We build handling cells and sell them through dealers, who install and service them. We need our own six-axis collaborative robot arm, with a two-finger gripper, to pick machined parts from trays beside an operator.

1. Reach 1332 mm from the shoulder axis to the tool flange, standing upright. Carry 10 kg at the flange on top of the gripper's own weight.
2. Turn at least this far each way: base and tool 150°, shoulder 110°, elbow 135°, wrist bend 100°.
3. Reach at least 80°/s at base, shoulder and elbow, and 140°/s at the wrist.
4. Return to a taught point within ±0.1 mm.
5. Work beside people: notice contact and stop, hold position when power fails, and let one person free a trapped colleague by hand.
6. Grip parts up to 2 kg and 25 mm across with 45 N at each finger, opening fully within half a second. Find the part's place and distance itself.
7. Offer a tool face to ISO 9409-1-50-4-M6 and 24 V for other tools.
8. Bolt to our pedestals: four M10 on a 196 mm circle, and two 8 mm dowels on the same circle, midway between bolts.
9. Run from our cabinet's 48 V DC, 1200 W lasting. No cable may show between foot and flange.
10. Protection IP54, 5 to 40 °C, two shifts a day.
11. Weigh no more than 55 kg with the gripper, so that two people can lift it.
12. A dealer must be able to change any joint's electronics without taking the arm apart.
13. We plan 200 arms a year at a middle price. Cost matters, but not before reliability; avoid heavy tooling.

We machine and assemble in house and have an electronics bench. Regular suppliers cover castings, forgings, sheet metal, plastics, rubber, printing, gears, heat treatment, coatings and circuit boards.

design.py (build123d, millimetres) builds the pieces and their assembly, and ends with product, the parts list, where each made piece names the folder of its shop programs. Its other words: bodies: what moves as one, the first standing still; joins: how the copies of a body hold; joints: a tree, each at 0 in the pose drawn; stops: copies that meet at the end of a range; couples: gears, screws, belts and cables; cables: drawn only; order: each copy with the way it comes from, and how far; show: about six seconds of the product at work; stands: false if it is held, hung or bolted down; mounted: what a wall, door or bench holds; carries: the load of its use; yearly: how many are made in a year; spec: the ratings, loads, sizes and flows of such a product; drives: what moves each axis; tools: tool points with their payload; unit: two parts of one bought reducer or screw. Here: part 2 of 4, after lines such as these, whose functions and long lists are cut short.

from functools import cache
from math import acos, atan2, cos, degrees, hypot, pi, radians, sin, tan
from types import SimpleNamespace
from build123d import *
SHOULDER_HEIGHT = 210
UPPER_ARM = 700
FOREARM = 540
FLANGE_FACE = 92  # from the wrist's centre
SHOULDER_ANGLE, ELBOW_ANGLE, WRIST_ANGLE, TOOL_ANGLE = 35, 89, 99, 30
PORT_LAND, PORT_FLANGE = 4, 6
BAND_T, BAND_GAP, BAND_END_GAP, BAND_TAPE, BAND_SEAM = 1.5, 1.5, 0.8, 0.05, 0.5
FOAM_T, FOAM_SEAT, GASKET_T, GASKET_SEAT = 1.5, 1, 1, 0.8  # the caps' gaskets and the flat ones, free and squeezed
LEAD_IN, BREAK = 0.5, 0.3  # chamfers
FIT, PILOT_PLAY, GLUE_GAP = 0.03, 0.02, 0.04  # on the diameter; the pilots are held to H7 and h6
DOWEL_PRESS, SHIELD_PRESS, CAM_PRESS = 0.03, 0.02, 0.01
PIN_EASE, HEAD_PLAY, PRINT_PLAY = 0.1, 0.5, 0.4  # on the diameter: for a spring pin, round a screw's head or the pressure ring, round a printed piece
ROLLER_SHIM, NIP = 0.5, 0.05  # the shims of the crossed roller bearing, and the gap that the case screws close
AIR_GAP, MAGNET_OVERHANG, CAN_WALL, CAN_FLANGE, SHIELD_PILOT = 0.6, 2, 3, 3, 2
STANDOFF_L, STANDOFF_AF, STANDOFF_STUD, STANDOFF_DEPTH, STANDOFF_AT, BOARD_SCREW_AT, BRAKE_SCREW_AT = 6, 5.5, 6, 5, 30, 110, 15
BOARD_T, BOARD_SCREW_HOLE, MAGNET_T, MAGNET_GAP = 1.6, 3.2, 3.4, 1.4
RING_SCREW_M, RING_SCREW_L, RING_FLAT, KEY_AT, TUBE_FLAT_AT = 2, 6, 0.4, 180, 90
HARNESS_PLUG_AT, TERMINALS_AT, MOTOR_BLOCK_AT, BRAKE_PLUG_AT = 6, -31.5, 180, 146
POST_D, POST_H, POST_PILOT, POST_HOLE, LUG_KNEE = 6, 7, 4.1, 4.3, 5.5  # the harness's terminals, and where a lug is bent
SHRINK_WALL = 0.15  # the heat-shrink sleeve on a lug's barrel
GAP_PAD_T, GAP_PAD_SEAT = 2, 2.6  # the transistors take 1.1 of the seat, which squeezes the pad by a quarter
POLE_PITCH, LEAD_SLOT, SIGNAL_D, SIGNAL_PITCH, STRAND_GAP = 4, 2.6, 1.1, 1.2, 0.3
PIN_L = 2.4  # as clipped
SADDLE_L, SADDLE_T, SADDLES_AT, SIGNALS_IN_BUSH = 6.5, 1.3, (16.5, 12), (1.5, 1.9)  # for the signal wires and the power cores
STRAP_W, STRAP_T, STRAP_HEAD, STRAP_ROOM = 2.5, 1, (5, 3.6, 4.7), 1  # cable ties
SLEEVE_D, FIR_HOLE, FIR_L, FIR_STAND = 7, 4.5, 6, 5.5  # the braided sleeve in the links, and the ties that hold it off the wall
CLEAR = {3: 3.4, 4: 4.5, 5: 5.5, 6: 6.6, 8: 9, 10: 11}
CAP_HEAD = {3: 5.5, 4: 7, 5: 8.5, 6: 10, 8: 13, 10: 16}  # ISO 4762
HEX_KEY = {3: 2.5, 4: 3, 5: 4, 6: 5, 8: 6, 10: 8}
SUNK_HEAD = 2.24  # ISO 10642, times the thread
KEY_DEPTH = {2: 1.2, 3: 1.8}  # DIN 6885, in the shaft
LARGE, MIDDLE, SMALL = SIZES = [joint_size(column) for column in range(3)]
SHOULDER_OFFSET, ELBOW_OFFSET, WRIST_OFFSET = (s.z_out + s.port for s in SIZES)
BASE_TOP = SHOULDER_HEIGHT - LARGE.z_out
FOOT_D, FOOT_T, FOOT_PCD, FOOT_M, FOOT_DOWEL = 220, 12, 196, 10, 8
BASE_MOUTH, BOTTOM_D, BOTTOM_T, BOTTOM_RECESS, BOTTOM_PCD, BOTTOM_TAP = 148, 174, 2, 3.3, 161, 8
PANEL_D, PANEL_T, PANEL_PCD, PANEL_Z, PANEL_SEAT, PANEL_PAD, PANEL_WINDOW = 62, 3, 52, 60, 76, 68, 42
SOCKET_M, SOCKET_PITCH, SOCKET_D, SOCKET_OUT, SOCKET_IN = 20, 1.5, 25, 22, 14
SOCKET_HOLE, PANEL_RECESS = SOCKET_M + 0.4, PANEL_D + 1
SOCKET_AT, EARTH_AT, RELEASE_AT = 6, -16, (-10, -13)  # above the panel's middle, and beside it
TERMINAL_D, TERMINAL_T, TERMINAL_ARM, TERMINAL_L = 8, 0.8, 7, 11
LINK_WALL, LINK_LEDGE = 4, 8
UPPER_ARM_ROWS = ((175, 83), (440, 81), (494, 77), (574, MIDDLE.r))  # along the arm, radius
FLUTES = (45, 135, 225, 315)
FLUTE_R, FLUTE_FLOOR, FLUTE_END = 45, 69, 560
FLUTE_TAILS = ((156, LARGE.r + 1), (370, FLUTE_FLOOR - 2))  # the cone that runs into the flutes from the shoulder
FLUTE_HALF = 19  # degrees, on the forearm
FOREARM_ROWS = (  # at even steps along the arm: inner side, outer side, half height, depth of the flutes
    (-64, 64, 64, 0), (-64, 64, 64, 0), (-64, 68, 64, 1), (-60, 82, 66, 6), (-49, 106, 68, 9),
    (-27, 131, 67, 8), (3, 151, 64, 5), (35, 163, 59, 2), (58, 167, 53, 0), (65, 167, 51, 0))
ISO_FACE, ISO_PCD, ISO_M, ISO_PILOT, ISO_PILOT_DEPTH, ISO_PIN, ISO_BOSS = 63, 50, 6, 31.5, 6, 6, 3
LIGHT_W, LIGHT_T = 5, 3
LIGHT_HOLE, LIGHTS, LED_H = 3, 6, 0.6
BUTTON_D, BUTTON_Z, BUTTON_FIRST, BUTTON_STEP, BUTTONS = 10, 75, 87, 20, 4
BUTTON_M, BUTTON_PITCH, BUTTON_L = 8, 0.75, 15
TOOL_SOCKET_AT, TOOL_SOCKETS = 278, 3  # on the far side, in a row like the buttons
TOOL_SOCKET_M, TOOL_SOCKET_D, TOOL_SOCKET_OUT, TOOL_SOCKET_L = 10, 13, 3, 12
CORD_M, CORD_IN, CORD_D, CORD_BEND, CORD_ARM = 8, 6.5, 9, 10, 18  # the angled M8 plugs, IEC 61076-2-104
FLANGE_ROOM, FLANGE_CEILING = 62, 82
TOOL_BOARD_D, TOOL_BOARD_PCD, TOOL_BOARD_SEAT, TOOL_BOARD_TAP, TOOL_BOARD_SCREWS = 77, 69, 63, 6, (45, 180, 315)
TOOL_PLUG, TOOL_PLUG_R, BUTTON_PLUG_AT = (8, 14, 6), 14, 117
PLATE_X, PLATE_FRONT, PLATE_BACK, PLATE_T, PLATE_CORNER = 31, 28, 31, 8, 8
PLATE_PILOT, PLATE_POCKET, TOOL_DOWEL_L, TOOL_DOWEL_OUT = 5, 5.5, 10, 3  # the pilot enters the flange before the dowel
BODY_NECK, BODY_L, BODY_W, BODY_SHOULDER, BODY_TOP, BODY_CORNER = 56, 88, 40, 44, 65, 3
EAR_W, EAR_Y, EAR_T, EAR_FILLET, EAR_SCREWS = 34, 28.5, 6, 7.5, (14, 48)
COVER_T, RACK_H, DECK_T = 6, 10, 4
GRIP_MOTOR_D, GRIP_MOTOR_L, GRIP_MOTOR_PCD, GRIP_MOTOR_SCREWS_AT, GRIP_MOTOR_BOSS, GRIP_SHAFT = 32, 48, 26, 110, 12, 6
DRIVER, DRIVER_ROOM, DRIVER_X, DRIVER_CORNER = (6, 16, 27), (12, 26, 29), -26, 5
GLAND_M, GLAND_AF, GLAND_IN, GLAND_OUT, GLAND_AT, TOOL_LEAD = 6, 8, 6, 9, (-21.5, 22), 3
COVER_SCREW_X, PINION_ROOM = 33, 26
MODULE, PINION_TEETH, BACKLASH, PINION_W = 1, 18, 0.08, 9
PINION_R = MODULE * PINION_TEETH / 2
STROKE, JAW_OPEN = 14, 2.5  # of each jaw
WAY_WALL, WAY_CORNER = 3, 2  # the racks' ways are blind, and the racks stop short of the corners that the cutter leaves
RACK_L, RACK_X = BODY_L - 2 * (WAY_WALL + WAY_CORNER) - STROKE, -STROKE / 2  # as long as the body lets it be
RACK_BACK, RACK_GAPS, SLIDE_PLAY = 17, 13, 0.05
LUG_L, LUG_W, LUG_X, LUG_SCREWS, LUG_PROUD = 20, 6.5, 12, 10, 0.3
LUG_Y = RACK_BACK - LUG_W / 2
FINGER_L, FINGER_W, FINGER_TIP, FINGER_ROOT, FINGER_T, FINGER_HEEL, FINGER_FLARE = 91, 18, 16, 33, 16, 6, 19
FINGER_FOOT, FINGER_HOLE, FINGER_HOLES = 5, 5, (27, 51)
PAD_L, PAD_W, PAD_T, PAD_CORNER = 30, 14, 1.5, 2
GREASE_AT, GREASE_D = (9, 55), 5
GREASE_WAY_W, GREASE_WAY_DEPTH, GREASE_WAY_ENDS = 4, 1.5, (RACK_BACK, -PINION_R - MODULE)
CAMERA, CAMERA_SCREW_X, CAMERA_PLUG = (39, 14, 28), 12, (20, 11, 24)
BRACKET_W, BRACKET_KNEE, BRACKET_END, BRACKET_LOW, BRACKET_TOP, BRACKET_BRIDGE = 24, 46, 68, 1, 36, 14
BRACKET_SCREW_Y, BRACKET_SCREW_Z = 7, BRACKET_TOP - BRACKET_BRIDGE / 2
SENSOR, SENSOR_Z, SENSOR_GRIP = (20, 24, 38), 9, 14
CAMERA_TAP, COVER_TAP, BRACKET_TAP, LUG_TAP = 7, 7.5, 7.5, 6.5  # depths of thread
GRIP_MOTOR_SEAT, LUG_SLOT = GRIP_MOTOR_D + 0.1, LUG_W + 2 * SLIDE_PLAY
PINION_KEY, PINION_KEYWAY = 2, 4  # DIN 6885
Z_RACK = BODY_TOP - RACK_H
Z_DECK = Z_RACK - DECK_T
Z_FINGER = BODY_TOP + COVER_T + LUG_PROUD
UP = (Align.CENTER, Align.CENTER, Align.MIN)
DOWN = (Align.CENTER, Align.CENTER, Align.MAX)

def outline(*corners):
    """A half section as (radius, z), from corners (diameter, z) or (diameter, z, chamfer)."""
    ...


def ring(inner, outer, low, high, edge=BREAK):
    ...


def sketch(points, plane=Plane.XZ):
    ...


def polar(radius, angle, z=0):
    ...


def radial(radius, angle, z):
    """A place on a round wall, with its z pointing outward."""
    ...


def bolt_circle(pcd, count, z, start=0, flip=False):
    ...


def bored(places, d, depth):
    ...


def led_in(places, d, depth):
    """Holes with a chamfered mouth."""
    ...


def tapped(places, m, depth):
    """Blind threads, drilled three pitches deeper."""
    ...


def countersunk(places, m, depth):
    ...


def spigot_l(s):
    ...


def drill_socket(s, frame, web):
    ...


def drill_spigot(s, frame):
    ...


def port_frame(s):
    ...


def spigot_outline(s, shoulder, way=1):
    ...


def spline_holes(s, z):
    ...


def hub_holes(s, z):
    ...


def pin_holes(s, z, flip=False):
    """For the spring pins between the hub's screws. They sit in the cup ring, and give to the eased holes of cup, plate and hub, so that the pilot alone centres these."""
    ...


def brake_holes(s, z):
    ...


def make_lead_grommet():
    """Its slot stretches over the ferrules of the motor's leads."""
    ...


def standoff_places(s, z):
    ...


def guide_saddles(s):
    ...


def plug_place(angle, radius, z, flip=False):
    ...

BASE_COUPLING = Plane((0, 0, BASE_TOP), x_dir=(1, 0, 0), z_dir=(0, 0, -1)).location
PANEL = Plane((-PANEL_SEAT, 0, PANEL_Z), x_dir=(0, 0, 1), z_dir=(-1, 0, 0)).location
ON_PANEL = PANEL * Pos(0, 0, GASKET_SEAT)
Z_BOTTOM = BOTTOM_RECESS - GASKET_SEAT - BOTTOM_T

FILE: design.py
def base_outline():
    s, inner, top = LARGE, LARGE.d - 2 * LINK_WALL - 2, BASE_TOP + spigot_l(LARGE)
    return outline((s.spigot_bore, top), (s.spigot, top, 2 * LEAD_IN), (s.spigot, BASE_TOP), (s.d, BASE_TOP), (s.d, FOOT_T + 4), (s.d + 8, FOOT_T), (FOOT_D, FOOT_T, 1),
                   (FOOT_D, 0, 1), (BOTTOM_D + 1, 0, LEAD_IN), (BOTTOM_D + 1, BOTTOM_RECESS), (BASE_MOUTH, BOTTOM_RECESS), (BASE_MOUTH, FOOT_T + 2), (inner, FOOT_T + 8),
                   (inner, BASE_TOP - 14), (s.spigot_bore, BASE_TOP - 4))


def panel_pad():
    """Thickens the wall behind the connector panel."""
    with BuildPart() as pad:
        with BuildSketch(Plane.YZ.offset(-PANEL_PAD)):
            with Locations((0, PANEL_Z)):
                Circle(PANEL_D / 2 + 5)
        extrude(amount=PANEL_PAD - LARGE.r)
        Cylinder(LARGE.r - 1, BASE_TOP, align=UP, mode=Mode.INTERSECT)
    return pad.part


def panel_holes(z):
    return [PANEL * place for place in bolt_circle(PANEL_PCD, 4, z, 45)]


def bottom_holes(z):
    return bolt_circle(BOTTOM_PCD, 4, z, flip=True)


def make_base():
    with BuildPart() as base:
        revolve(sketch(base_outline()), Axis.Z)
        add(panel_pad())
        bored([PANEL * Pos(0, 0, 10)], PANEL_RECESS, 10)
        chamfer(base.edges(Select.LAST).filter_by(GeomType.BSPLINE), BREAK)  # the recess's rim
        bored([PANEL], PANEL_WINDOW, PANEL_SEAT - PANEL_PAD)
        bored(panel_holes(0), 3, PANEL_SEAT - PANEL_PAD)
        bored(bolt_circle(FOOT_PCD, 4, FOOT_T, 45), CLEAR[FOOT_M], FOOT_T)
        bored(bolt_circle(FOOT_PCD, 2, FOOT_T, 90), FOOT_DOWEL, FOOT_T)
        tapped(bottom_holes(BOTTOM_RECESS), 3, BOTTOM_TAP)
        drill_spigot(LARGE, BASE_COUPLING)
    return base.part


def make_bottom_cover():
    with BuildPart() as cover:
        Cylinder(BOTTOM_D / 2, BOTTOM_T, align=UP)
        with Locations(*bottom_holes(0)):
            CounterSinkHole(CLEAR[3] / 2, SUNK_HEAD * 3 / 2, BOTTOM_T, 90)
    return cover.part


def make_connector_panel():
    with BuildPart() as panel:
        Cylinder(PANEL_D / 2, PANEL_T, align=UP)
        bored(bolt_circle(PANEL_PCD, 4, PANEL_T, 45), CLEAR[3], PANEL_T)
        bored([Pos(SOCKET_AT, 0, PANEL_T)], SOCKET_HOLE, PANEL_T)
        bored([Pos(EARTH_AT, 0, PANEL_T)], 4, PANEL_T)
        bored([Pos(*RELEASE_AT, PANEL_T)], BUTTON_M, PANEL_T)
    return panel.part


BOTTOM_GASKET, PANEL_GASKET = (BASE_MOUTH, BOTTOM_D, BOTTOM_PCD, 0), (PANEL_WINDOW, PANEL_D, PANEL_PCD, 45)


def make_flat_gasket(inner, outer, pcd, start):
    with BuildPart() as gasket:
        Cylinder(outer / 2, GASKET_T, align=UP)
        Hole(inner / 2)
        bored(bolt_circle(pcd, 4, GASKET_T, start), CLEAR[3], GASKET_T)
    return gasket.part


def make_bottom_gasket():
    return make_flat_gasket(*BOTTOM_GASKET)


def make_panel_gasket():
    return make_flat_gasket(*PANEL_GASKET)


# ================================================================ upper arm and forearm, along z from the joint before
ARM_START, ARM_END = LARGE.port, UPPER_ARM - MIDDLE.port
FOREARM_START, FOREARM_END = MIDDLE.z_out, FOREARM - SMALL.port
ARM_LOW_COUPLING = Plane((0, 0, ARM_START), x_dir=(0, 1, 0), z_dir=(0, 0, -1)).location
ARM_HIGH_COUPLING = Plane((0, 0, ARM_END), x_dir=(0, -1, 0), z_dir=(0, 0, 1)).location
FOREARM_LOW_COUPLING = Plane((0, 0, FOREARM_START), x_dir=(0, 1, 0), z_dir=(0, 0, 1)).location
FOREARM_HIGH_COUPLING = Plane((WRIST_OFFSET, 0, FOREARM_END), x_dir=(0, -1, 0), z_dir=(0, 0, 1)).location
WRIST_END = Axis((WRIST_OFFSET, 0, 0), (0, 0, 1))


def socket_bore_outline(s):
    """The socket in a link's end, in the coupling's frame."""
    return [(0, 0), (s.socket / 2 + LEAD_IN, 0), (s.socket / 2, -LEAD_IN), (s.socket / 2, -s.socket_depth), (0, -s.socket_depth)]


def socket_room(s):
    """The hollow behind a link's socket, from the band's far edge outward, as (radius, depth)."""
    ledge, inner = s.socket_depth + LINK_LEDGE, s.band_seat / 2 - LINK_WALL
    return [(inner, s.band), (inner, ledge + 3), (inner - 3, ledge), (s.spigot_bore / 2, ledge), (s.spigot_bore / 2, -1), (0, -1)]


def ledge_hole(s, d):
    """For the foot of the harness's tie, at that diameter. Liquid gasket and the band's tape close it."""
    return radial(d / 2, 90, -s.socket_depth - LINK_LEDGE / 2)


def drill_link_end(s, frame):
    drill_socket(s, frame, LINK_LEDGE)
    bored([frame * ledge_hole(s, s.band_seat)], FIR_HOLE, (s.band_seat - s.spigot_bore) / 2 + 1)


def upper_arm_body(wall=0):
    """The fluted tube, or with a wall, the room in it."""
    if wall:
        low, high = socket_room(LARGE), socket_room(MIDDLE)
    else:
        low, high = ([(s.r, s.band), (s.band_seat / 2, s.band), (s.band_seat / 2, 0), (0, 0)] for s in (LARGE, MIDDLE))
    profile = [*[(r, ARM_START + z) for r, z in low[::-1]], *[(r - wall, z) for z, r in UPPER_ARM_ROWS], *[(r, ARM_END - z) for r, z in high]]
    (tail, tail_r), (tip, tip_r) = FLUTE_TAILS
    with BuildPart() as flutes:
        for angle in FLUTES:
            with Locations(Rot(0, 0, angle) * Pos(FLUTE_FLOOR + FLUTE_R, 0, tail + 1)):
                Cylinder(FLUTE_R + wall, FLUTE_END - tail, align=UP)
        revolve(sketch([(0, tail), (tail_r - wall, tail), (tip_r - wall, tip), (0, tip)]), Axis.Z, mode=Mode.SUBTRACT)
    with BuildPart() as body:
        revolve(sketch(profile), Axis.Z)
        add(flutes.part, mode=Mode.SUBTRACT)
    return body.part


def make_upper_arm():
    with BuildPart() as arm:
        add(upper_arm_body())
        add(upper_arm_body(LINK_WALL), mode=Mode.SUBTRACT)
        for s, frame in ((LARGE, ARM_LOW_COUPLING), (MIDDLE, ARM_HIGH_COUPLING)):
            revolve(frame * sketch(socket_bore_outline(s)), Axis.Z, mode=Mode.SUBTRACT)
            drill_link_end(s, frame)
    return arm.part


def forearm_section(z, inner, outer, high, depth, wall):
    """Four crowned sides with a flute between each two."""
    middle, wide = (inner + outer) / 2, (outer - inner) / 2

    def point(angle, sunk):
        return Vector(middle + (wide - wall - sunk) * cos(radians(angle)), (high - wall - sunk) * sin(radians(angle)), z)

    edges = []
    for flute in FLUTES:
        edges.append(Edge.make_spline([point(flute + FLUTE_HALF * k / 3, depth * (1 - (k / 3) ** 2)) for k in range(-3, 4)]))
        edges.append(Edge.make_spline([point(flute + 45 + (45 - FLUTE_HALF) * k / 3, 0) for k in range(-3, 4)]))
    return Wire(edges)


@cache
def forearm_body(wall=0):
    """The cranked, fluted tube up to the wrist's band, or with a wall, the room in it."""
    step = (FOREARM_END - SMALL.band - FOREARM_START) / (len(FOREARM_ROWS) - 1)
    walls = [wall * 1.15] * (len(FOREARM_ROWS) - 1) + [wall and wall + BAND_T + 1]
    return Solid.make_loft([forearm_section(FOREARM_START + k * step, *row, w) for k, (row, w) in enumerate(zip(FOREARM_ROWS, walls))])


def forearm_room():
    """The whole hollow, with the flange behind the spigot and the ledge behind the socket."""
    with BuildPart() as room:
        add(forearm_body(LINK_WALL))
        split(bisect_by=Plane.XY.offset(FOREARM_START + PORT_FLANGE))
        with Locations((0, 0, FOREARM_START)):
            Cylinder(MIDDLE.spigot_bore / 2, 2 * MIDDLE.socket_depth)
        revolve(FOREARM_HIGH_COUPLING * sketch([(0, -SMALL.band), *[(r, -z) for r, z in socket_room(SMALL)]]), WRIST_END)
    return room.part


def make_forearm():
    with BuildPart() as arm:
        add(forearm_body())
        revolve(sketch(spigot_outline(MIDDLE, FOREARM_START, -1)), Axis.Z)
        with Locations(FOREARM_HIGH_COUPLING):  # the band's seat
            Cylinder(SMALL.band_seat / 2, SMALL.band, align=DOWN)
        add(forearm_room(), mode=Mode.SUBTRACT)
        revolve(FOREARM_HIGH_COUPLING * sketch(socket_bore_outline(SMALL)), WRIST_END, mode=Mode.SUBTRACT)
        drill_spigot(MIDDLE, FOREARM_LOW_COUPLING)
        drill_link_end(SMALL, FOREARM_HIGH_COUPLING)
    return arm.part


# ================================================================ tool flange, along z from the wrist's centre
FLANGE_COUPLING = Pos(0, 0, SMALL.z_out) * Rot(0, 0, -90)


def tool_flange_outline():
    s, low, face = SMALL, SMALL.z_out - spigot_l(SMALL), FLANGE_FACE
    light, floor = s.d - 2 * LIGHT_T, face - ISO_PILOT_DEPTH
    return outline((ISO_PILOT, face, LEAD_IN), (ISO_FACE, face, LEAD_IN), (ISO_FACE, face - ISO_BOSS), (s.d, face - ISO_BOSS, 3), (s.d, s.z_out + LIGHT_W, BREAK), (light, s.z_out + LIGHT_W),
                   (light, s.z_out, BREAK), (s.spigot, s.z_out), (s.spigot, low, 2 * LEAD_IN), (s.spigot_bore, low, BREAK), (s.spigot_bore, TOOL_BOARD_SEAT),
                   (FLANGE_ROOM, TOOL_BOARD_SEAT, BREAK), (FLANGE_ROOM, FLANGE_CEILING), (0, FLANGE_CEILING), (0, floor), (ISO_PILOT, floor))


def button_places():
    return [radial(SMALL.r, BUTTON_FIRST + k * BUTTON_STEP, BUTTON_Z) for k in range(BUTTONS)]


def tool_socket_places():
    return [radial(SMALL.r, TOOL_SOCKET_AT + (k - (TOOL_SOCKETS - 1) / 2) * BUTTON_STEP, BUTTON_Z) for k in range(TOOL_SOCKETS)]


def light_holes():
    return [radial(SMALL.r - LIGHT_T, 360 * (k + 0.5) / LIGHTS, TOOL_BOARD_SEAT - BOARD_T - LED_H / 2) for k in range(LIGHTS)]


def iso_holes(z):
    return bolt_circle(ISO_PCD, 4, z, 45)


def iso_pin(z):
    return Pos(0, -ISO_PCD / 2, z)


def tool_board_holes(z):
    return [Pos(polar(TOOL_BOARD_PCD / 2, angle, z)) * Rot(180, 0, 0) for angle in TOOL_BOARD_SCREWS]


def make_tool_flange():
    with BuildPart() as flange:
        revolve(sketch(tool_flange_outline()), Axis.Z)
        bored(iso_holes(FLANGE_FACE), ISO_M, FLANGE_FACE - FLANGE_CEILING)
        bored([iso_pin(FLANGE_FACE)], ISO_PIN, ISO_PILOT_DEPTH)
        bored(button_places(), BUTTON_M, SMALL.r - FLANGE_ROOM / 2 + 1)
        bored(tool_socket_places(), TOOL_SOCKET_M, SMALL.r - FLANGE_ROOM / 2 + 1)
        bored(light_holes(), LIGHT_HOLE, SMALL.r - LIGHT_T - SMALL.spigot_bore / 2 + 1)
        tapped(tool_board_holes(TOOL_BOARD_SEAT), 3, TOOL_BOARD_TAP)
        drill_spigot(SMALL, FLANGE_COUPLING)
    return flange.part


def light_ring_outline():
    return ring(SMALL.d - 2 * LIGHT_T + 0.1, SMALL.d, SMALL.z_out, SMALL.z_out + LIGHT_W, LEAD_IN)


def make_light_ring():
    with BuildPart() as light:
        revolve(sketch(light_ring_outline()), Axis.Z)
    return light.part


def make_tool_board():
    with BuildPart() as board:
        Cylinder(TOOL_BOARD_D / 2, BOARD_T, align=UP)
        bored(tool_board_holes(0), BOARD_SCREW_HOLE, BOARD_T)
    return board.part


# ================================================================ gripper, along z from the flange's face
def body_holes(z):
    return [Pos(0, 0, z) * place for place in GridLocations(*EAR_SCREWS, 2, 2).local_locations]


def cover_holes(z):
    return bolt_circle(2 * COVER_SCREW_X, 2, z)


def grip_motor_holes(z):
    return bolt_circle(GRIP_MOTOR_PCD, 2, z, GRIP_MOTOR_SCREWS_AT)


def front_hole(x, y, z):
    return Plane((x, y, z), x_dir=(1, 0, 0), z_dir=(0, 1, 0)).location


def camera_holes(y):
    return [front_hole(side * CAMERA_SCREW_X, y, PLATE_T + EAR_T / 2) for side in (1, -1)]


def grease_hole():
    return front_hole(GREASE_AT[0], BODY_W / 2, GREASE_AT[1])


def gland_hole():
    return front_hole(GLAND_AT[0], -BODY_W / 2, GLAND_AT[1]) * Rot(180, 0, 0)


def bracket_holes(x):
    return [Plane((x, side * BRACKET_SCREW_Y, BRACKET_SCREW_Z), x_dir=(0, 1, 0), z_dir=(1, 0, 0)).location for side in (1, -1)]


def make_tool_plate():
    """Stays on the flange when the gripper comes off. Its pocket centres the gripper by the end of the gear motor."""
    with BuildPart() as plate:
        with BuildSketch():
            with Locations((0, (PLATE_FRONT - PLATE_BACK) / 2)):
                RectangleRounded(2 * PLATE_X, PLATE_FRONT + PLATE_BACK, PLATE_CORNER)
        extrude(amount=PLATE_T)
        Cylinder((ISO_PILOT - FIT) / 2, PLATE_PILOT, align=DOWN)
        chamfer(plate.faces().sort_by(Axis.Z)[0].edges(), 2 * LEAD_IN)
        bored([Pos(0, 0, PLATE_T)], GRIP_MOTOR_SEAT, PLATE_POCKET)
        countersunk(iso_holes(PLATE_T), ISO_M, PLATE_T)
        bored([iso_pin(PLATE_T)], ISO_PIN - DOWEL_PRESS, PLATE_T)
        bored(body_holes(PLATE_T), 4, PLATE_T)
    return plate.part


RACK_WAY = (PINION_R - MODULE - SLIDE_PLAY, RACK_BACK + SLIDE_PLAY)  # inner and outer wall
DRIVER_ROOM_X = DRIVER_X + DRIVER_ROOM[0] / 2


def make_gripper_body():
    with BuildPart() as body:
        with BuildSketch(Plane.XY.offset(PLATE_T)) as foot:  # two ears for the screws
            RectangleRounded(BODY_NECK, BODY_W, BODY_CORNER)
            Rectangle(EAR_W, 2 * EAR_Y)
            fillet(foot.vertices().filter_by(lambda v: abs(abs(v.X) - EAR_W / 2) < BREAK and abs(v.Y) < EAR_Y - BREAK), EAR_FILLET)
        extrude(amount=EAR_T)
        with BuildSketch(Plane.XY.offset(PLATE_T)):
            RectangleRounded(BODY_NECK, BODY_W, BODY_CORNER)
        extrude(amount=BODY_SHOULDER - PLATE_T)
        with BuildSketch(Plane.XY.offset(BODY_SHOULDER)):
            RectangleRounded(BODY_L, BODY_W, BODY_CORNER)
        extrude(amount=BODY_TOP - BODY_SHOULDER)
        with BuildSketch(Plane.XY.offset(Z_RACK)):  # the racks' ways and the pinion's room
            with GridLocations(0, sum(RACK_WAY), 1, 2):
                RectangleRounded(BODY_L - 2 * WAY_WALL, RACK_WAY[1] - RACK_WAY[0], WAY_CORNER)
            Rectangle(PINION_ROOM, sum(RACK_WAY))
        extrude(amount=RACK_H, mode=Mode.SUBTRACT)
        with BuildSketch(Plane.XY.offset(Z_RACK)):  # leads the grease under both racks and to the pinion
            with Locations((GREASE_AT[0], sum(GREASE_WAY_ENDS) / 2)):
                SlotOverall(GREASE_WAY_ENDS[0] - GREASE_WAY_ENDS[1], GREASE_WAY_W, rotation=90)
        extrude(amount=-GREASE_WAY_DEPTH, mode=Mode.SUBTRACT)
        with BuildSketch(Plane.XY.offset(PLATE_T)):  # the driver's room
            with Locations((DRIVER_ROOM_X, 0)):
                RectangleRounded(*DRIVER_ROOM[:2], DRIVER_CORNER)
        extrude(amount=DRIVER_ROOM[2], mode=Mode.SUBTRACT)
        bored([Pos(0, 0, Z_DECK)], GRIP_MOTOR_SEAT, Z_DECK)
        bored([Pos(0, 0, Z_RACK)], GRIP_MOTOR_BOSS, DECK_T)
        countersunk(grip_motor_holes(Z_RACK), 3, DECK_T)
        bored(body_holes(PLATE_T + EAR_T), CLEAR[4], EAR_T)
        tapped(camera_holes(EAR_Y), 3, CAMERA_TAP)
        tapped(cover_holes(BODY_TOP), 3, COVER_TAP)
        tapped(bracket_holes(BODY_NECK / 2), 4, BRACKET_TAP)
        bored([grease_hole()], GREASE_D, BODY_W / 2 - RACK_BACK + 1)
        bored([gland_hole()], GLAND_M, (BODY_W - DRIVER_ROOM[1]) / 2 + 2)
    return body.part


def lug_slots():
    return [(side * (LUG_X + STROKE / 2), side * LUG_Y) for side in (1, -1)]


def make_gripper_cover():
    with BuildPart() as cover:
        with BuildSketch(Plane.XY.offset(BODY_TOP)):
            RectangleRounded(BODY_L, BODY_W, BODY_CORNER)
            with Locations(*lug_slots()):
                SlotOverall(LUG_L + STROKE, LUG_SLOT, mode=Mode.SUBTRACT)
        extrude(amount=COVER_T)
        countersunk(cover_holes(BODY_TOP + COVER_T), 3, COVER_T)
    return cover.part


def lug_holes(z):
    return [Pos(LUG_X + side * LUG_SCREWS / 2, LUG_Y, z) for side in (1, -1)]


def make_jaw():
    """A rack with the lug that carries a finger, as it stands with the gripper shut."""
    flank, half = tan(radians(20)), pi * MODULE / 4 + BACKLASH / 2
    tip, root = -1.1 * MODULE, 1.25 * MODULE
    with BuildPart() as jaw:
        with BuildSketch(Plane.XY.offset(Z_RACK)):
            with Locations((RACK_X, RACK_BACK)):
                Rectangle(RACK_L, RACK_BACK - PINION_R + MODULE, align=(Align.CENTER, Align.MAX))
            with Locations((0, PINION_R)), GridLocations(pi * MODULE, 0, RACK_GAPS, 1):
                Polygon(*[(side * (half - flank * y), y) for side, y in ((-1, tip), (1, tip), (1, root), (-1, root))], align=None, mode=Mode.SUBTRACT)
        extrude(amount=RACK_H - SLIDE_PLAY)
        with BuildSketch(Plane.XY.offset(Z_RACK)):
            with Locations((LUG_X, LUG_Y)):
                SlotOverall(LUG_L, LUG_W)
        extrude(amount=Z_FINGER - Z_RACK)
        tapped(lug_holes(Z_FINGER), 3, LUG_TAP)
    return jaw.part


def pinion_outline():
    """Involute teeth, the first on x, which reach a little beyond the blank."""
    base, root, tip = PINION_R * cos(radians(20)), PINION_R - 1.25 * MODULE, PINION_R + 1.1 * MODULE

    def half_angle(r):
        pressure = acos(min(base / r, 1))
        return degrees((pi * MODULE / 2 - BACKLASH) / (2 * PINION_R) + tan(radians(20)) - radians(20) - tan(pressure) + pressure)

    radii = [base + (tip - base) * k / 4 for k in range(5)]
    edges = []
    for tooth in range(PINION_TEETH):
        at, pitch, foot = 360 * tooth / PINION_TEETH, 360 / PINION_TEETH, half_angle(base)
        rising, falling = [polar(r, at - half_angle(r)) for r in radii], [polar(r, at + half_angle(r)) for r in radii[::-1]]
        edges += [Edge.make_line(polar(root, at - foot), rising[0]), Edge.make_spline(rising), Edge.make_three_point_arc(rising[-1], polar(tip, at), falling[0]),
                  Edge.make_spline(falling), Edge.make_line(falling[-1], polar(root, at + foot)),
                  Edge.make_three_point_arc(polar(root, at + foot), polar(root, at + pitch / 2), polar(root, at + pitch - foot))]
    return Face(Wire(edges))


def pinion_blank():
    return ring(GRIP_SHAFT, 2 * (PINION_R + MODULE), 0, PINION_W)


def make_pinion():
    with BuildPart() as pinion:
        revolve(sketch(pinion_blank()), Axis.Z)
        extrude(pinion_outline(), PINION_W, mode=Mode.INTERSECT)
        Box(PINION_KEYWAY, PINION_KEY, PINION_W, align=(Align.MIN, Align.CENTER, Align.MIN), mode=Mode.SUBTRACT)
    return pinion.part


FINGER_OUTLINE = [(PAD_T, 0), (FINGER_ROOT, 0), (FINGER_ROOT, FINGER_HEEL), (PAD_T + FINGER_W, FINGER_FLARE), (PAD_T + FINGER_TIP, FINGER_L - 3), (PAD_T + FINGER_TIP - 3, FINGER_L), (PAD_T, FINGER_L)]
FINGER_FOOT_Y, FINGER_FILLET = RACK_BACK + 1, 12


def finger_holes():
    return [front_hole(PAD_T + FINGER_W / 2, FINGER_T / 2, z) for z in FINGER_HOLES]


def make_finger():
    with BuildPart() as finger:
        extrude(sketch(FINGER_OUTLINE), FINGER_T / 2, both=True)
        fillet(finger.edges().filter_by(Axis.Y).sort_by_distance((PAD_T + FINGER_W, 0, FINGER_FLARE))[0], FINGER_FILLET)
        with Locations((PAD_T, 0, 0)):  # the foot reaches over to the jaw's lug
            Box(FINGER_ROOT - PAD_T, FINGER_FOOT_Y, FINGER_FOOT, align=Align.MIN)
        with Locations((LUG_X - LUG_L / 2 - STROKE - 1, FINGER_T / 2 + 1, 0)):  # and covers the lug's slot over the whole stroke, beside the other finger
            Box(LUG_L + 2 * STROKE + 2, FINGER_FOOT_Y - FINGER_T / 2 - 1, FINGER_FOOT, align=Align.MIN)
        bored(lug_holes(FINGER_FOOT), CLEAR[3], FINGER_FOOT)
        bored(finger_holes(), FINGER_HOLE, FINGER_T)
    return finger.part


def make_finger_pad():
    with BuildPart() as pad:
        with BuildSketch():
            RectangleRounded(PAD_L, PAD_W, PAD_CORNER)
        extrude(amount=PAD_T)
    return pad.part


BRACKET_OUTLINE = [(BODY_NECK / 2, BRACKET_TOP), (BODY_NECK / 2, BRACKET_TOP - BRACKET_BRIDGE), (BRACKET_KNEE, BRACKET_TOP - BRACKET_BRIDGE),
                   (BRACKET_KNEE, BRACKET_LOW), (BRACKET_END, BRACKET_LOW), (BRACKET_END, BRACKET_TOP)]
BRACKET_FILLET = 6


def make_sensor_bracket():
    with BuildPart() as bracket:
        extrude(sketch(BRACKET_OUTLINE), BRACKET_W / 2, both=True)
        knee = bracket.edges().filter_by(Axis.Y).sort_by_distance((BRACKET_KNEE, 0, BRACKET_TOP - BRACKET_BRIDGE))[0]
        fillet(knee, BRACKET_FILLET)
        bored(bracket_holes(BRACKET_END), CLEAR[4], BRACKET_END)
    return bracket.part


# ================================================================ bought parts
def make_ring(inner, outer, low, high, edge=BREAK):
    with BuildPart() as part:
        revolve(sketch(ring(inner, outer, low, high, edge)), Axis.Z)
    return part.part


def keyway(s, d, low, high):
    with Locations(Pos(0, 0, low) * Rot(0, 0, KEY_AT)):
        Box(d / 2 + s.key - KEY_DEPTH[s.key] + 0.2, s.key, high - low, align=(Align.MIN, Align.CENTER, Align.MIN), mode=Mode.SUBTRACT)


def make_circular_spline(s):
    with BuildPart() as spline:  # the fine teeth are drawn as smooth faces
        revolve(sketch(ring(1.002 * s.teeth_d, s.spline_od, s.z_seat, s.z_spline, LEAD_IN)), Axis.Z)
        bored(spline_holes(s, s.z_spline), CLEAR[s.gear_m], s.spline_w)
    return spline.part

def make_flexspline(s):
    r, t, z, b = 0.4965 * s.teeth_d, 0.012 * s.teeth_d, s.z_cup, s.boss / 2
    with BuildPart() as cup:
        revolve(sketch([(s.boss_bore / 2, z), (b, z), (b, z - t / 2), (r - 4 * t, z - t / 2), (r - t / 2, z - 4 * t), (r - t / 2, s.z_spline + t), (r, s.z_spline), (r, s.z_seat),
                        (r - 1.5 * t, s.z_seat), (r - 1.5 * t, z - 4.5 * t), (r - 4.5 * t, z - 1.5 * t), (b, z - 1.5 * t), (b, z - s.boss_t), (s.boss_bore / 2, z - s.boss_t)]), Axis.Z)
        bored(hub_holes(s, z), CLEAR[s.hub_m], s.boss_t)
        led_in(pin_holes(s, z), s.torque_pin + PIN_EASE, s.boss_t)
    return cup.part


def make_wave_generator(s):
    ball, race, middle = 0.07 * s.teeth_d, 0.82 * s.teeth_d, (s.z_seat + s.z_spline) / 2
    with BuildPart() as cam:
        revolve(sketch(outline((s.cam_seat, s.z_spline, BREAK), (0.95 * s.teeth_d, s.z_spline, LEAD_IN), (0.95 * s.teeth_d, s.z_seat + BREAK), (race + 0.8 * ball, s.z_seat + BREAK),
                               (race + 0.8 * ball, middle), (race - 0.8 * ball, middle), (race - 0.8 * ball, s.z_seat + BREAK), (s.shaft + 4, s.z_seat + BREAK), (s.shaft + 4, s.z_cam),
                               (s.cam_seat, s.z_cam, LEAD_IN))), Axis.Z)
        with Locations((0, 0, middle)), PolarLocations(race / 2, 23):
            Sphere(ball / 2)
        keyway(s, s.cam_seat, s.z_cam, s.z_spline)
    return cam.part


def make_roller_outer_ring(s):
    d, h, middle = s.roller_pitch + 0.5, 0.707 * s.roller, s.z_roller + s.roller_w / 2
    with BuildPart() as outer:
        revolve(sketch(outline((d, s.z_roller), (s.roller_od, s.z_roller, 0.6), (s.roller_od, s.z_roller_front, 0.6), (d, s.z_roller_front),
                               (d, middle + h), (d + 2 * h, middle), (d, middle - h))), Axis.Z)
    return outer.part


def make_roller_inner_ring(s):
    d, h, middle = s.roller_pitch, 0.707 * s.roller, s.z_roller + s.roller_w / 2
    with BuildPart() as inner:  # the row of rollers is drawn as one ridge
        revolve(sketch(outline((s.roller_id, s.z_roller, 0.6), (d - 0.5, s.z_roller), (d - 0.5, middle - h), (d, middle - h), (d + 2 * h, middle), (d, middle + h),
                               (d - 0.5, middle + h), (d - 0.5, s.z_roller_front), (s.roller_id, s.z_roller_front, 0.6))), Axis.Z)
    return inner.part


def make_outer_ring_shim(s):
    return make_ring(*s.outer_shim, s.z_roller - ROLLER_SHIM, s.z_roller, 0.05)


def make_inner_ring_shim(s):
    return make_ring(*s.inner_shim, s.z_roller_front, s.z_roller_front + ROLLER_SHIM, 0.05)


def make_ball_ring(bore, od, width, inner):
    # One ring of a deep groove ball bearing. The balls are drawn as a ridge on the inner one
    gap, ridge = bore + 0.4 * (od - bore), 0.15 * (od - bore)
    if inner:
        corners = [(bore, 0, BREAK), (gap, 0), (gap, width / 2 - ridge), (gap + 2 * ridge, width / 2), (gap, width / 2 + ridge), (gap, width), (bore, width, BREAK)]
    else:
        gap += 0.2
        corners = [(od, 0, BREAK), (od, width, BREAK), (gap + 0.6, width), (gap, width / 2 + ridge), (gap + 2 * ridge, width / 2), (gap, width / 2 - ridge), (gap + 0.6, 0)]
    with BuildPart() as part:
        revolve(sketch(outline(*corners)), Axis.Z)
    return part.part


def make_lip_seal(bore, od, width):
    lip, case = bore - 0.6, od + 0.2  # tight on the shaft and in the seat
    with BuildPart() as seal:
        revolve(sketch(outline((case, 0, BREAK), (case, width, BREAK), (bore + 1.5, width), (lip, 1.4), (lip, 1), (bore + 1.5, 0.3), (bore + 3, width - 1.2),
                               (od - 2.6, width - 1.2), (od - 2.6, 0))), Axis.Z)
    return seal.part


def make_stator(s):
    with BuildPart() as stack:
        revolve(sketch(ring(s.stator_id, s.stator_od, s.z_stack - s.stack, s.z_stack)), Axis.Z)
        with Locations((0, 0, s.z_stack)), PolarLocations(s.stator_id / 2, s.slots):
            Box(2.4, 1.2, s.stack, align=DOWN, mode=Mode.SUBTRACT)
    return stack.part


def make_windings(s):
    inner, outer = s.stator_id + 2.6, s.stator_od - 2 * s.rim
    with BuildPart() as windings:
        for low, end in ((s.z_stack, s.z_stack + s.winding), (s.z_winding, s.z_winding)):
            revolve(sketch(ring(inner, outer, low, low + s.winding, 1.2)), Axis.Z)
            with Locations((0, 0, end)), PolarLocations(s.lead_r, s.slots):
                Box((outer - inner) / 2 + 2, 1, 1.5 * s.winding, mode=Mode.SUBTRACT)  # between the coils
    return windings.part


def make_rotor(s):
    od = s.stator_id - 2 * AIR_GAP
    with BuildPart() as rotor:
        revolve(sketch(ring(s.rotor_id, od, s.z_rotor - s.rotor_l, s.z_rotor, LEAD_IN)), Axis.Z)
        with Locations((0, 0, s.z_rotor)), PolarLocations(od / 2, s.poles):
            Box((od - s.rotor_id) / 2, 0.5, s.rotor_l, align=DOWN, mode=Mode.SUBTRACT)  # between the magnets
    return rotor.part


def brake_disc_levels(s):
    return s.z_shield - 2, s.z_shield - 4, s.board_pcd - 10


def make_brake(s):
    # Counter plate, armature and magnet are drawn in one, and released from the disc
    front, back, disc = brake_disc_levels(s)
    bore = s.shaft + 8
    with BuildPart() as brake:
        revolve(sketch(outline((bore, s.z_shield), (s.brake_d, s.z_shield, LEAD_IN), (s.brake_d, s.z_brake, LEAD_IN), (bore, s.z_brake), (bore, back - 0.1),
                               (disc + 1, back - 0.1), (disc + 1, front + 0.1), (bore, front + 0.1))), Axis.Z)
        bored(brake_holes(s, s.z_brake), CLEAR[s.brake_m], s.brake_h)
        bored(standoff_places(s, s.z_brake), 3, STANDOFF_STUD + 0.6)
        with Locations(plug_place(MOTOR_BLOCK_AT, s.lead_r - 1.6, s.z_brake)):  # way for the motor's leads
            Box(s.brake_d / 2, 3 * POLE_PITCH, s.brake_h, align=(Align.MIN, Align.CENTER, Align.MIN), mode=Mode.SUBTRACT)
    return brake.part


def make_brake_disc(s):
    front, back, disc = brake_disc_levels(s)
    hub, top = s.shaft + 6, s.z_shield - LEAD_IN
    with BuildPart() as part:
        revolve(sketch(outline((s.shaft + FIT, top, BREAK), (hub, top), (hub, front), (disc, front), (disc, back), (hub, back), (hub, s.z_brake), (s.shaft + FIT, s.z_brake, BREAK))), Axis.Z)
        keyway(s, s.shaft, s.z_brake, top)
    return part.part


def motor_ring_screw(s, d=None):
    """Where the screw stands on its flat, or its hole at that diameter."""
    return radial(d / 2 if d else s.shaft / 2 - RING_FLAT + RING_SCREW_L, KEY_AT, s.z_shaft_end + MAGNET_T / 2)


def output_ring_screw(s, d=None):
    return radial(d / 2 if d else s.tube / 2 - RING_FLAT + RING_SCREW_L, TUBE_FLAT_AT, s.z_tube_end + MAGNET_T / 2)


def make_magnet_ring(bore, od, hub, back, front, screw_hole):
    """A steel disc with two tracks of fine poles on the face toward the board. Its set screw finds the same flat again after a repair."""
    with BuildPart() as part:
        revolve(sketch(outline((bore + PILOT_PLAY, back), (od, back, BREAK), (od, back + MAGNET_T, BREAK), (hub, back + MAGNET_T), (hub, front), (bore + PILOT_PLAY, front, BREAK))), Axis.Z)
        bored([screw_hole], RING_SCREW_M, (od - bore) / 2 + 1)
    return part.part


def make_motor_magnet_ring(s):
    return make_magnet_ring(s.shaft, s.motor_ring_od, s.shaft + 5, s.z_shaft_end, s.z_brake, motor_ring_screw(s, s.motor_ring_od))


def make_output_magnet_ring(s):
    return make_magnet_ring(s.tube, s.output_ring_od, s.tube + 2.4, s.z_tube_end, s.z_shaft_end, output_ring_screw(s, s.output_ring_od))


def make_gap_pad(s):
    with BuildPart() as pad:
        with Locations((-s.shelf_r, 0, s.z_shelf)):
            Box(s.slot_r - s.shelf_r, s.shelf_w, GAP_PAD_T, align=(Align.MAX, Align.CENTER, Align.MAX))
    return pad.part


def make_circlip(s):
    inner, width = s.clip_groove / 2, 0.7 * s.clip_lug
    with BuildPart() as clip:
        with BuildSketch(Plane.XY.offset(s.z_spline)):
            with Locations((0, 0.2 * width)):
                Circle(inner + 0.8 * width)
            Rectangle(12, inner + s.clip_lug - 0.5, align=(Align.CENTER, Align.MAX))
            Circle(inner, mode=Mode.SUBTRACT)
            Rectangle(4, 2 * inner, align=(Align.CENTER, Align.MAX), mode=Mode.SUBTRACT)
            with Locations(*[(x, 2.5 - inner - s.clip_lug) for x in (4, -4)]):
                Circle(1, mode=Mode.SUBTRACT)
        extrude(amount=s.clip_t)
    return clip.part


def make_key(size, length):
    with BuildPart() as key:
        with BuildSketch():
            SlotOverall(length, size)
        extrude(amount=size)
    return key.part


def make_dowel(d, length):
    with BuildPart() as pin:
        Cylinder(d / 2, length, align=UP)
        chamfer(pin.edges().filter_by(GeomType.CIRCLE), d / 10)
    return pin.part


def make_spring_pin(d, length):
    with BuildPart() as pin:  # ISO 8752, as fitted
        revolve(sketch(outline((0.6 * d, 0), (d, 0, d / 10), (d, -length, d / 10), (0.6 * d, -length))), Axis.Z)
        Box(d, d / 10, length, align=(Align.MIN, Align.CENTER, Align.MAX), mode=Mode.SUBTRACT)
    return pin.part


def hex_socket(m, top, depth):
    with BuildSketch(Plane.XY.offset(top)) as hexagon:
        RegularPolygon(m / 2, 6, major_radius=False)
    extrude(hexagon.sketch, -depth, mode=Mode.SUBTRACT)


@cache
def make_cap_screw(m, length):
    with BuildPart() as screw:
        revolve(sketch(outline((0, m), (CAP_HEAD[m], m, m / 10), (CAP_HEAD[m], 0), (m, 0), (m, -length, m / 10), (0, -length))), Axis.Z)
        hex_socket(HEX_KEY[m], m, 0.55 * m)
    return screw.part


@cache
def make_sunk_screw(m, length):
    with BuildPart() as screw:
        revolve(sketch(outline((0, 0), (SUNK_HEAD * m, 0), (m, -(SUNK_HEAD - 1) * m / 2), (m, -length, m / 10), (0, -length))), Axis.Z)
        hex_socket({3: 2, 4: 2.5, 5: 3, 6: 4}[m], 0, 0.44 * m)
    return screw.part


def make_lug_screw():
    with BuildPart() as screw:  # ISO 7380 M3 x 6
        revolve(sketch(outline((0, 1.65), (2.6, 1.65), (5.2, 0.65), (5.7, 0.25), (5.7, 0), (3, 0), (3, -6, BREAK), (0, -6))), Axis.Z)
        hex_socket(2, 1.65, 1.1)
    return screw.part


def make_ring_screw():
    with BuildPart() as screw:
        Cylinder(RING_SCREW_M / 2, RING_SCREW_L, align=DOWN)
        chamfer(screw.edges().sort_by(Axis.Z)[0], 0.25)
        hex_socket(0.9, 0, 1.5)
    return screw.part


def make_standoff(length):
    with BuildPart() as standoff:
        with BuildSketch():
            RegularPolygon(STANDOFF_AF / 2, 6, major_radius=False)
        extrude(amount=length)
        Cylinder(1.5, STANDOFF_STUD, align=DOWN)
        bored([Pos(0, 0, length)], 3, STANDOFF_DEPTH + (length > STANDOFF_L))
    return standoff.part


def make_plug(size):
    # A board socket and the latched plug in it, keyed by the bevelled corner, are drawn in one
    with BuildPart() as plug:
        Box(*size, align=UP)
        chamfer(plug.edges().filter_by(Axis.Z).group_by(Axis.X)[-1].sort_by(Axis.Y)[-1], min(size[:2]) / 4)
        chamfer(plug.faces().sort_by(Axis.Z)[-1].edges(), LEAD_IN)
    return plug.part


def make_motor_terminal(s):
    # Body, clamps and screws are drawn in one
    with BuildPart() as block:
        Box(*s.motor_block, align=UP)
        chamfer(block.edges().filter_by(Axis.Y).group_by(Axis.Z)[-1], 1.2)
        with Locations(*s.motor_poles):
            Cylinder(s.pin / 2, PIN_L, align=DOWN)
        bored([Pos(*pole, s.motor_block[2]) for pole in s.motor_poles], 0.75 * s.motor_pitch, 1)
    return block.part


def make_terminal_post():
    with BuildPart() as post:
        revolve(sketch(outline((3, POST_H), (POST_D, POST_H, 0.1), (POST_D, 0), (POST_PILOT, 0), (POST_PILOT, -BOARD_T, BREAK), (3, -BOARD_T))), Axis.Z)
    return post.part


def lug_mouth(s, bent):
    """Where the core leaves the barrel, along z."""
    return Pos(LUG_KNEE + s.barrel_d / 2, 0, -s.barrel_l) * Rot(180, 0, 0) if bent else Pos(s.lug_l, 0, s.barrel_d / 2) * Rot(0, 90, 0)


def make_lug(s, bent):
    """With the sleeve that keeps plus and return apart if a lug turns on its screw."""
    with BuildPart() as lug:
        with BuildSketch():
            Circle(s.lug_d / 2)
            Rectangle((LUG_KNEE if bent else s.lug_l - s.barrel_l) + s.lug_t, 0.8 * s.barrel_d, align=(Align.MIN, Align.CENTER))
            Circle(BOARD_SCREW_HOLE / 2, mode=Mode.SUBTRACT)
        extrude(amount=s.lug_t)
        with Locations(lug_mouth(s, bent)):
            Cylinder(s.barrel_d / 2 + SHRINK_WALL, s.barrel_l, align=DOWN)
    return lug.part


def make_cable_tie(width, height):
    """Drawn tight round a flat bundle that runs along z."""
    with BuildPart() as tie:
        with BuildSketch():
            RectangleRounded(width + 2 * STRAP_T, height + 2 * STRAP_T, STRAP_T)
            Rectangle(width, height, mode=Mode.SUBTRACT)
        extrude(amount=STRAP_W / 2, both=True)
        with Locations((width / 2, height / 2 + STRAP_T)):
            Box(*STRAP_HEAD, align=(Align.MIN, Align.MAX, Align.CENTER))
    return tie.part


def make_link_tie():
    """Its foot, whose thin barbs bend in the hole, lies along z, and its loop round x."""
    stem, barb, seat = FIR_HOLE - 1, FIR_HOLE + 0.5, FIR_STAND - SLEEVE_D / 2
    barbs = [corner for z in range(1, FIR_L) for corner in ((stem, z), (barb, z), (barb, z + 0.4))]
    with BuildPart() as tie:
        revolve(sketch(outline((0, -seat), (SLEEVE_D, -seat), (SLEEVE_D, -0.2), (stem, -0.2), *barbs, (stem, FIR_L), (0, FIR_L))), Axis.Z)
        with Locations(Pos(0, 0, -FIR_STAND) * Rot(0, 90, 0)):
            Cylinder(SLEEVE_D / 2 + STRAP_T, FIR_HOLE)
            Cylinder(SLEEVE_D / 2 + 0.05, 2 * SLEEVE_D, mode=Mode.SUBTRACT)
    return tie.part


def make_base_socket():
    with BuildPart() as socket:
        revolve(sketch(outline((0, -SOCKET_IN), (SOCKET_M, -SOCKET_IN, 1), (SOCKET_M, 0), (SOCKET_D + 3, 0), (SOCKET_D + 3, 4, LEAD_IN), (SOCKET_D - 2, 4), (SOCKET_D - 2, SOCKET_OUT, 1),
                               (SOCKET_D - 6, SOCKET_OUT), (SOCKET_D - 6, 14), (0, 14))), Axis.Z)
        bored(bolt_circle(11, 6, 14), 2.5, 8)
    return socket.part


def make_nut(m, flats, height):
    with BuildPart() as nut:
        with BuildSketch():
            RegularPolygon(flats / 2, 6, major_radius=False)
            Circle(m / 2, mode=Mode.SUBTRACT)
        extrude(amount=height)
    return nut.part


def make_earth_terminal():
    with BuildPart() as terminal:
        with BuildSketch():
            Circle(TERMINAL_D / 2)
            Rectangle(TERMINAL_D / 2, TERMINAL_ARM, align=(Align.CENTER, Align.MIN))
            Circle(2.15, mode=Mode.SUBTRACT)
        extrude(amount=-TERMINAL_T)
        with Locations((0, TERMINAL_ARM)):
            Cylinder(1.8, TERMINAL_L, align=DOWN)
    return terminal.part


def make_button():
    with BuildPart() as button:
        revolve(sketch(outline((0, 1.2), (BUTTON_D - 2, 1.2, LEAD_IN), (BUTTON_D - 2, 0.4), (BUTTON_D, 0.4, BREAK), (BUTTON_D, 0), (BUTTON_M, 0),
                               (BUTTON_M, -BUTTON_L, LEAD_IN), (0, -BUTTON_L))), Axis.Z)
    return button.part


def make_tool_socket():
    with BuildPart() as socket:
        revolve(sketch(outline((0, -TOOL_SOCKET_L), (TOOL_SOCKET_M, -TOOL_SOCKET_L, LEAD_IN), (TOOL_SOCKET_M, 0), (TOOL_SOCKET_D, 0), (TOOL_SOCKET_D, TOOL_SOCKET_OUT, LEAD_IN),
                               (0, TOOL_SOCKET_OUT))), Axis.Z)
        bored([Pos(0, 0, TOOL_SOCKET_OUT)], CORD_M, CORD_IN + 1)
    return socket.part


def make_cord_plug():
    # The threaded ring is drawn in one with the moulded elbow
    with BuildPart() as plug:
        revolve(sketch(outline((0, -CORD_IN), (CORD_M, -CORD_IN, LEAD_IN), (CORD_M, 0), (CORD_D + 1, 0), (CORD_D + 1, 4.5, LEAD_IN), (CORD_D, 4.5),
                               (CORD_D, CORD_BEND + CORD_D / 2, 1), (0, CORD_BEND + CORD_D / 2))), Axis.Z)
        with Locations(Pos(0, 0, CORD_BEND) * Rot(0, 90, 0)):
            Cone(CORD_D / 2 - 1, TOOL_LEAD / 2 + 1, CORD_ARM, align=UP)
    return plug.part


def make_gland():
    with BuildPart() as gland:
        with BuildSketch():
            RegularPolygon(GLAND_AF / 2, 6, major_radius=False)
        extrude(amount=GLAND_OUT)
        Cylinder(GLAND_M / 2, GLAND_IN, align=DOWN)
        bored([Pos(0, 0, GLAND_OUT)], TOOL_LEAD, GLAND_OUT + GLAND_IN)
    return gland.part


def make_grip_driver():
    with BuildPart() as driver:
        with Locations((DRIVER_X, 0, PLATE_T + 1)):
            Box(*DRIVER, align=(Align.MIN, Align.CENTER, Align.MIN))
    return driver.part


def make_grip_motor():
    with BuildPart() as motor:
        revolve(sketch(outline((0, Z_DECK - GRIP_MOTOR_L), (GRIP_MOTOR_D, Z_DECK - GRIP_MOTOR_L, 1), (GRIP_MOTOR_D, Z_DECK, LEAD_IN), (GRIP_MOTOR_BOSS - FIT, Z_DECK),
                               (GRIP_MOTOR_BOSS - FIT, Z_RACK, BREAK), (0, Z_RACK))), Axis.Z)
        bored([Pos(0, 0, Z_RACK)], GRIP_SHAFT + 0.05, 12)
        bored(grip_motor_holes(Z_DECK), 3, 6)
    return motor.part


GRIP_KEY_SEAT = radial(GRIP_SHAFT / 2 - KEY_DEPTH[2], 0, Z_RACK + RACK_H / 2)


def make_grip_motor_shaft():
    with BuildPart() as shaft:
        with Locations((0, 0, Z_RACK - 12)):
            Cylinder((GRIP_SHAFT - 0.02) / 2, 12 + RACK_H - LEAD_IN, align=UP)
        with BuildSketch(Plane(GRIP_KEY_SEAT)):
            SlotOverall(8, 2)
        extrude(amount=2, mode=Mode.SUBTRACT)
    return shaft.part


def make_grease_plug():
    stem, barb = GREASE_D - 0.3, GREASE_D + 0.08
    with BuildPart() as plug:
        revolve(sketch(outline((0, 1), (GREASE_D + 3, 1, LEAD_IN), (GREASE_D + 3, 0), (stem, 0), (stem, -0.6), (barb, -0.6), (barb, -1), (stem, -1.6),
                               (barb, -1.6), (barb, -2), (stem, -2.6), (0, -2.6))), Axis.Z)
    return plug.part


def make_camera():
    with BuildPart() as camera:
        with Locations((0, EAR_Y, 0)):
            Box(*CAMERA, align=(Align.CENTER, Align.MIN, Align.MIN))
        chamfer(camera.edges().filter_by(Axis.Z), 1)
        bored([Pos(0, EAR_Y + CAMERA[1] / 2, CAMERA[2])], 9, 1.5)  # lens
        bored(camera_holes(EAR_Y + CAMERA[1]), CLEAR[3], CAMERA[1])
        bored(camera_holes(EAR_Y + CAMERA[1]), CAP_HEAD[3] + 0.5, 3.5)
    return camera.part


def make_camera_light():
    with BuildPart() as light:
        with Locations((CAMERA[0] / 2, EAR_Y + 1, 2)):
            Box(*CAMERA_PLUG, align=Align.MIN)
        chamfer(light.faces().sort_by(Axis.X)[-1].edges(), 1.5)
    return light.part


def make_sensor():
    with BuildPart() as sensor:
        with Locations((BRACKET_END, 0, SENSOR_Z)):
            Box(*SENSOR, align=(Align.MIN, Align.CENTER, Align.MIN))
        chamfer(sensor.edges().filter_by(Axis.Z), 1)
        bored([Pos(BRACKET_END + SENSOR[0] / 2, y, SENSOR_Z + SENSOR[2]) for y in (5, -5)], 7, 1)  # laser and lens
        bored(bracket_holes(BRACKET_END + SENSOR[0]), CLEAR[4], SENSOR[0])
        bored(bracket_holes(BRACKET_END + SENSOR[0]), CAP_HEAD[4] + 0.5, SENSOR[0] - SENSOR_GRIP)
    return sensor.part


# ================================================================ where everything stands
def heading(angle):
    """A direction in the arm's plane, so many degrees forward of straight up."""
    return Vector(sin(radians(angle)), 0, cos(radians(angle)))


SIDE = Vector(0, 1, 0)
ALONG_ARM, ALONG_FOREARM, ALONG_TOOL = heading(SHOULDER_ANGLE), heading(SHOULDER_ANGLE + ELBOW_ANGLE), heading(SHOULDER_ANGLE + ELBOW_ANGLE - WRIST_ANGLE)
AT_1 = Vector(0, 0, SHOULDER_HEIGHT)
AT_2 = AT_1 + SIDE * SHOULDER_OFFSET
AT_3 = AT_2 + ALONG_ARM * UPPER_ARM
AT_4 = AT_3 - SIDE * ELBOW_OFFSET
AT_6 = AT_4 + ALONG_FOREARM * FOREARM
AT_5 = AT_6 + SIDE * WRIST_OFFSET
SIZE = {1: LARGE, 2: LARGE, 3: MIDDLE, 4: MIDDLE, 5: SMALL, 6: SMALL}
MODULE_AT = {  # x toward the port, z toward the output
    1: Plane(AT_1, SIDE, (0, 0, -1)).location,
    2: Plane(AT_2, ALONG_ARM, -SIDE).location,
    3: Plane(AT_3, -ALONG_ARM, -SIDE).location,
    4: Plane(AT_4, SIDE, ALONG_FOREARM).location,
    5: Plane(AT_5, -ALONG_FOREARM, -SIDE).location,
    6: Plane(AT_6, SIDE, ALONG_TOOL).location,
}
ARM_AT = Plane(AT_2, SIDE, ALONG_ARM).location
FOREARM_AT = MODULE_AT[4]
FLANGE_AT = MODULE_AT[6] * Rot(0, 0, TOOL_ANGLE)
TOOL_AT = FLANGE_AT * Pos(0, 0, FLANGE_FACE)
JAWS_AT = [TOOL_AT * Rot(0, 0, angle) * Pos(JAW_OPEN, 0, 0) for angle in (0, 180)]
HUB_ENDS = {  # the coupling on each joint's output
    1: BASE_COUPLING,
    2: MODULE_AT[1] * port_frame(LARGE),
    3: MODULE_AT[4] * port_frame(MIDDLE),
    4: FOREARM_AT * FOREARM_LOW_COUPLING,
    5: MODULE_AT[6] * port_frame(SMALL),
    6: FLANGE_AT * FLANGE_COUPLING,
}
LINK_ENDS = {"Large": ARM_AT * ARM_LOW_COUPLING, "Middle": ARM_AT * ARM_HIGH_COUPLING, "Small": FOREARM_AT * FOREARM_HIGH_COUPLING}
OUTPUT_AT = {axis: end * Pos(0, 0, -SIZE[axis].z_out) for axis, end in HUB_ENDS.items()}
PAD_AT = Plane((0, 0, Z_FINGER + FINGER_L - 2 - PAD_L / 2), x_dir=(0, 0, 1), z_dir=(1, 0, 0)).location
PINION_TURN = -degrees(JAW_OPEN / PINION_R) + 90  # a tooth stands in the rack's middle gap when the gripper is shut
PINION_AT = TOOL_AT * Rot(0, 0, PINION_TURN)
TOOL_PLUGS = [plug_place(0, TOOL_PLUG_R, TOOL_BOARD_SEAT - BOARD_T, flip=True), *[plug_place(angle, TOOL_PLUG_R, TOOL_BOARD_SEAT) for angle in (TOOL_SOCKET_AT, BUTTON_PLUG_AT)]]
CORD_PLUGS = [FLANGE_AT * place * Pos(0, 0, TOOL_SOCKET_OUT) for place in tool_socket_places()]


def axes_of(s):
    return [axis for axis in SIZE if SIZE[axis] is s]


def fixed(s, part, *places):
    """Copies in both modules of a size, placed from the housing."""
    return [MODULE_AT[axis] * place * part for axis in axes_of(s) for place in places or [Location()]]


def turning(s, part, *places):
    """The same, placed from the output hub."""
    return [OUTPUT_AT[axis] * place * part for axis in axes_of(s) for place in places or [Location()]]


def couplings(s):
    return [*[HUB_ENDS[axis] for axis in axes_of(s)], LINK_ENDS[s.name]]


def coupled(s, part, *places):
    return [end * place * part for end in couplings(s) for place in places]


def motor_bearings(s):
    return [Pos(0, 0, s.z_bearing), Pos(0, 0, s.z_rear_bearing)]


def harness_plugs(s):
    """Back to back at the board's rim: the tube's on top, and the port's under it."""
    return [plug_place(HARNESS_PLUG_AT, s.plug_r, s.z_board, flip=True), plug_place(HARNESS_PLUG_AT, s.plug_r, s.z_board + BOARD_T)]


def terminal_posts(s):
    return [plug_place(angle, s.terminal_r, s.z_board, flip=True) for angle in s.terminal_angles]


def on_posts(axis, *layers):
    """On each post of a board, above so many lugs. No power cores pass through axis 6, which has the port's lugs only."""
    s, missing = SIZE[axis], (1, 1, 0) if axis == 6 else (0, 0, 0)
    return [MODULE_AT[axis] * post * Pos(0, 0, POST_H + (count - less) * s.lug_t) for post, count, less in zip(terminal_posts(s), layers, missing) if count >= less]


def tube_lugs(axis):
    """Plus and return. They point inward, over the guide."""
    return [place * Rot(0, 0, 180) for place in on_posts(axis, 0, 0)]


def port_lugs(axis):
    """Plus and return. They are bent over the board's rim; the return lies on the tube's."""
    return on_posts(axis, 0, 1, 0)[::-1][:2]


def lug_screws(axis):
    return on_posts(axis, 1 if tube_lugs(axis) else 0, 2, 1)


def wired(s, part, places):
    return [place * part for axis in axes_of(s) for place in places(axis)]


def guide_ties(s):
    return [saddle * Plane((0, 0, (SADDLE_T + s.core) / 2), x_dir=(0, side, 0), z_dir=(side, 0, 0)).location for saddle, side in zip(guide_saddles(s), (-1, 1))]


def motor_terminal(s):
    return plug_place(MOTOR_BLOCK_AT, s.block_r, s.z_board, flip=True)


def brake_plug(s):
    return plug_place(BRAKE_PLUG_AT, s.brake_plug_r, s.z_board, flip=True)


if __name__ == "__main__":
    jaw, finger, pad, button, grommet = make_jaw(), make_finger(), make_finger_pad(), make_button(), make_lead_grommet()
    assembly = Compound(children=[
        Location() * make_base(),  # Base
        Pos(0, 0, BOTTOM_RECESS - GASKET_T) * make_bottom_gasket(),  # Bottom gasket
        Pos(0, 0, Z_BOTTOM) * make_bottom_cover(),  # Bottom cover
        *[place * make_sunk_screw(3, 8) for place in bottom_holes(Z_BOTTOM)],  # Bottom screw
        PANEL * make_panel_gasket(),  # Panel gasket
        ON_PANEL * make_connector_panel(),  # Connector panel
        *[place * make_cap_screw(3, 10) for place in panel_holes(GASKET_SEAT + PANEL_T)],  # Panel screw
        ON_PANEL * Pos(SOCKET_AT, 0, PANEL_T) * make_base_socket(),  # Base socket
        ON_PANEL * Pos(SOCKET_AT, 0, -4) * make_nut(SOCKET_M, 24, 4),  # Socket nut
        ON_PANEL * Pos(*RELEASE_AT, PANEL_T) * button,  # Release button
        ON_PANEL * Pos(EARTH_AT, 0, PANEL_T) * make_cap_screw(4, 8),  # Earth screw
        ON_PANEL * Pos(EARTH_AT, 0, 0) * make_earth_terminal(),  # Earth terminal
        ON_PANEL * Pos(EARTH_AT, 0, -TERMINAL_T - 3.2) * make_nut(4, 7, 3.2),  # Earth nut
        ARM_AT * make_upper_arm(),  # Upper arm
        FOREARM_AT * make_forearm(),  # Forearm
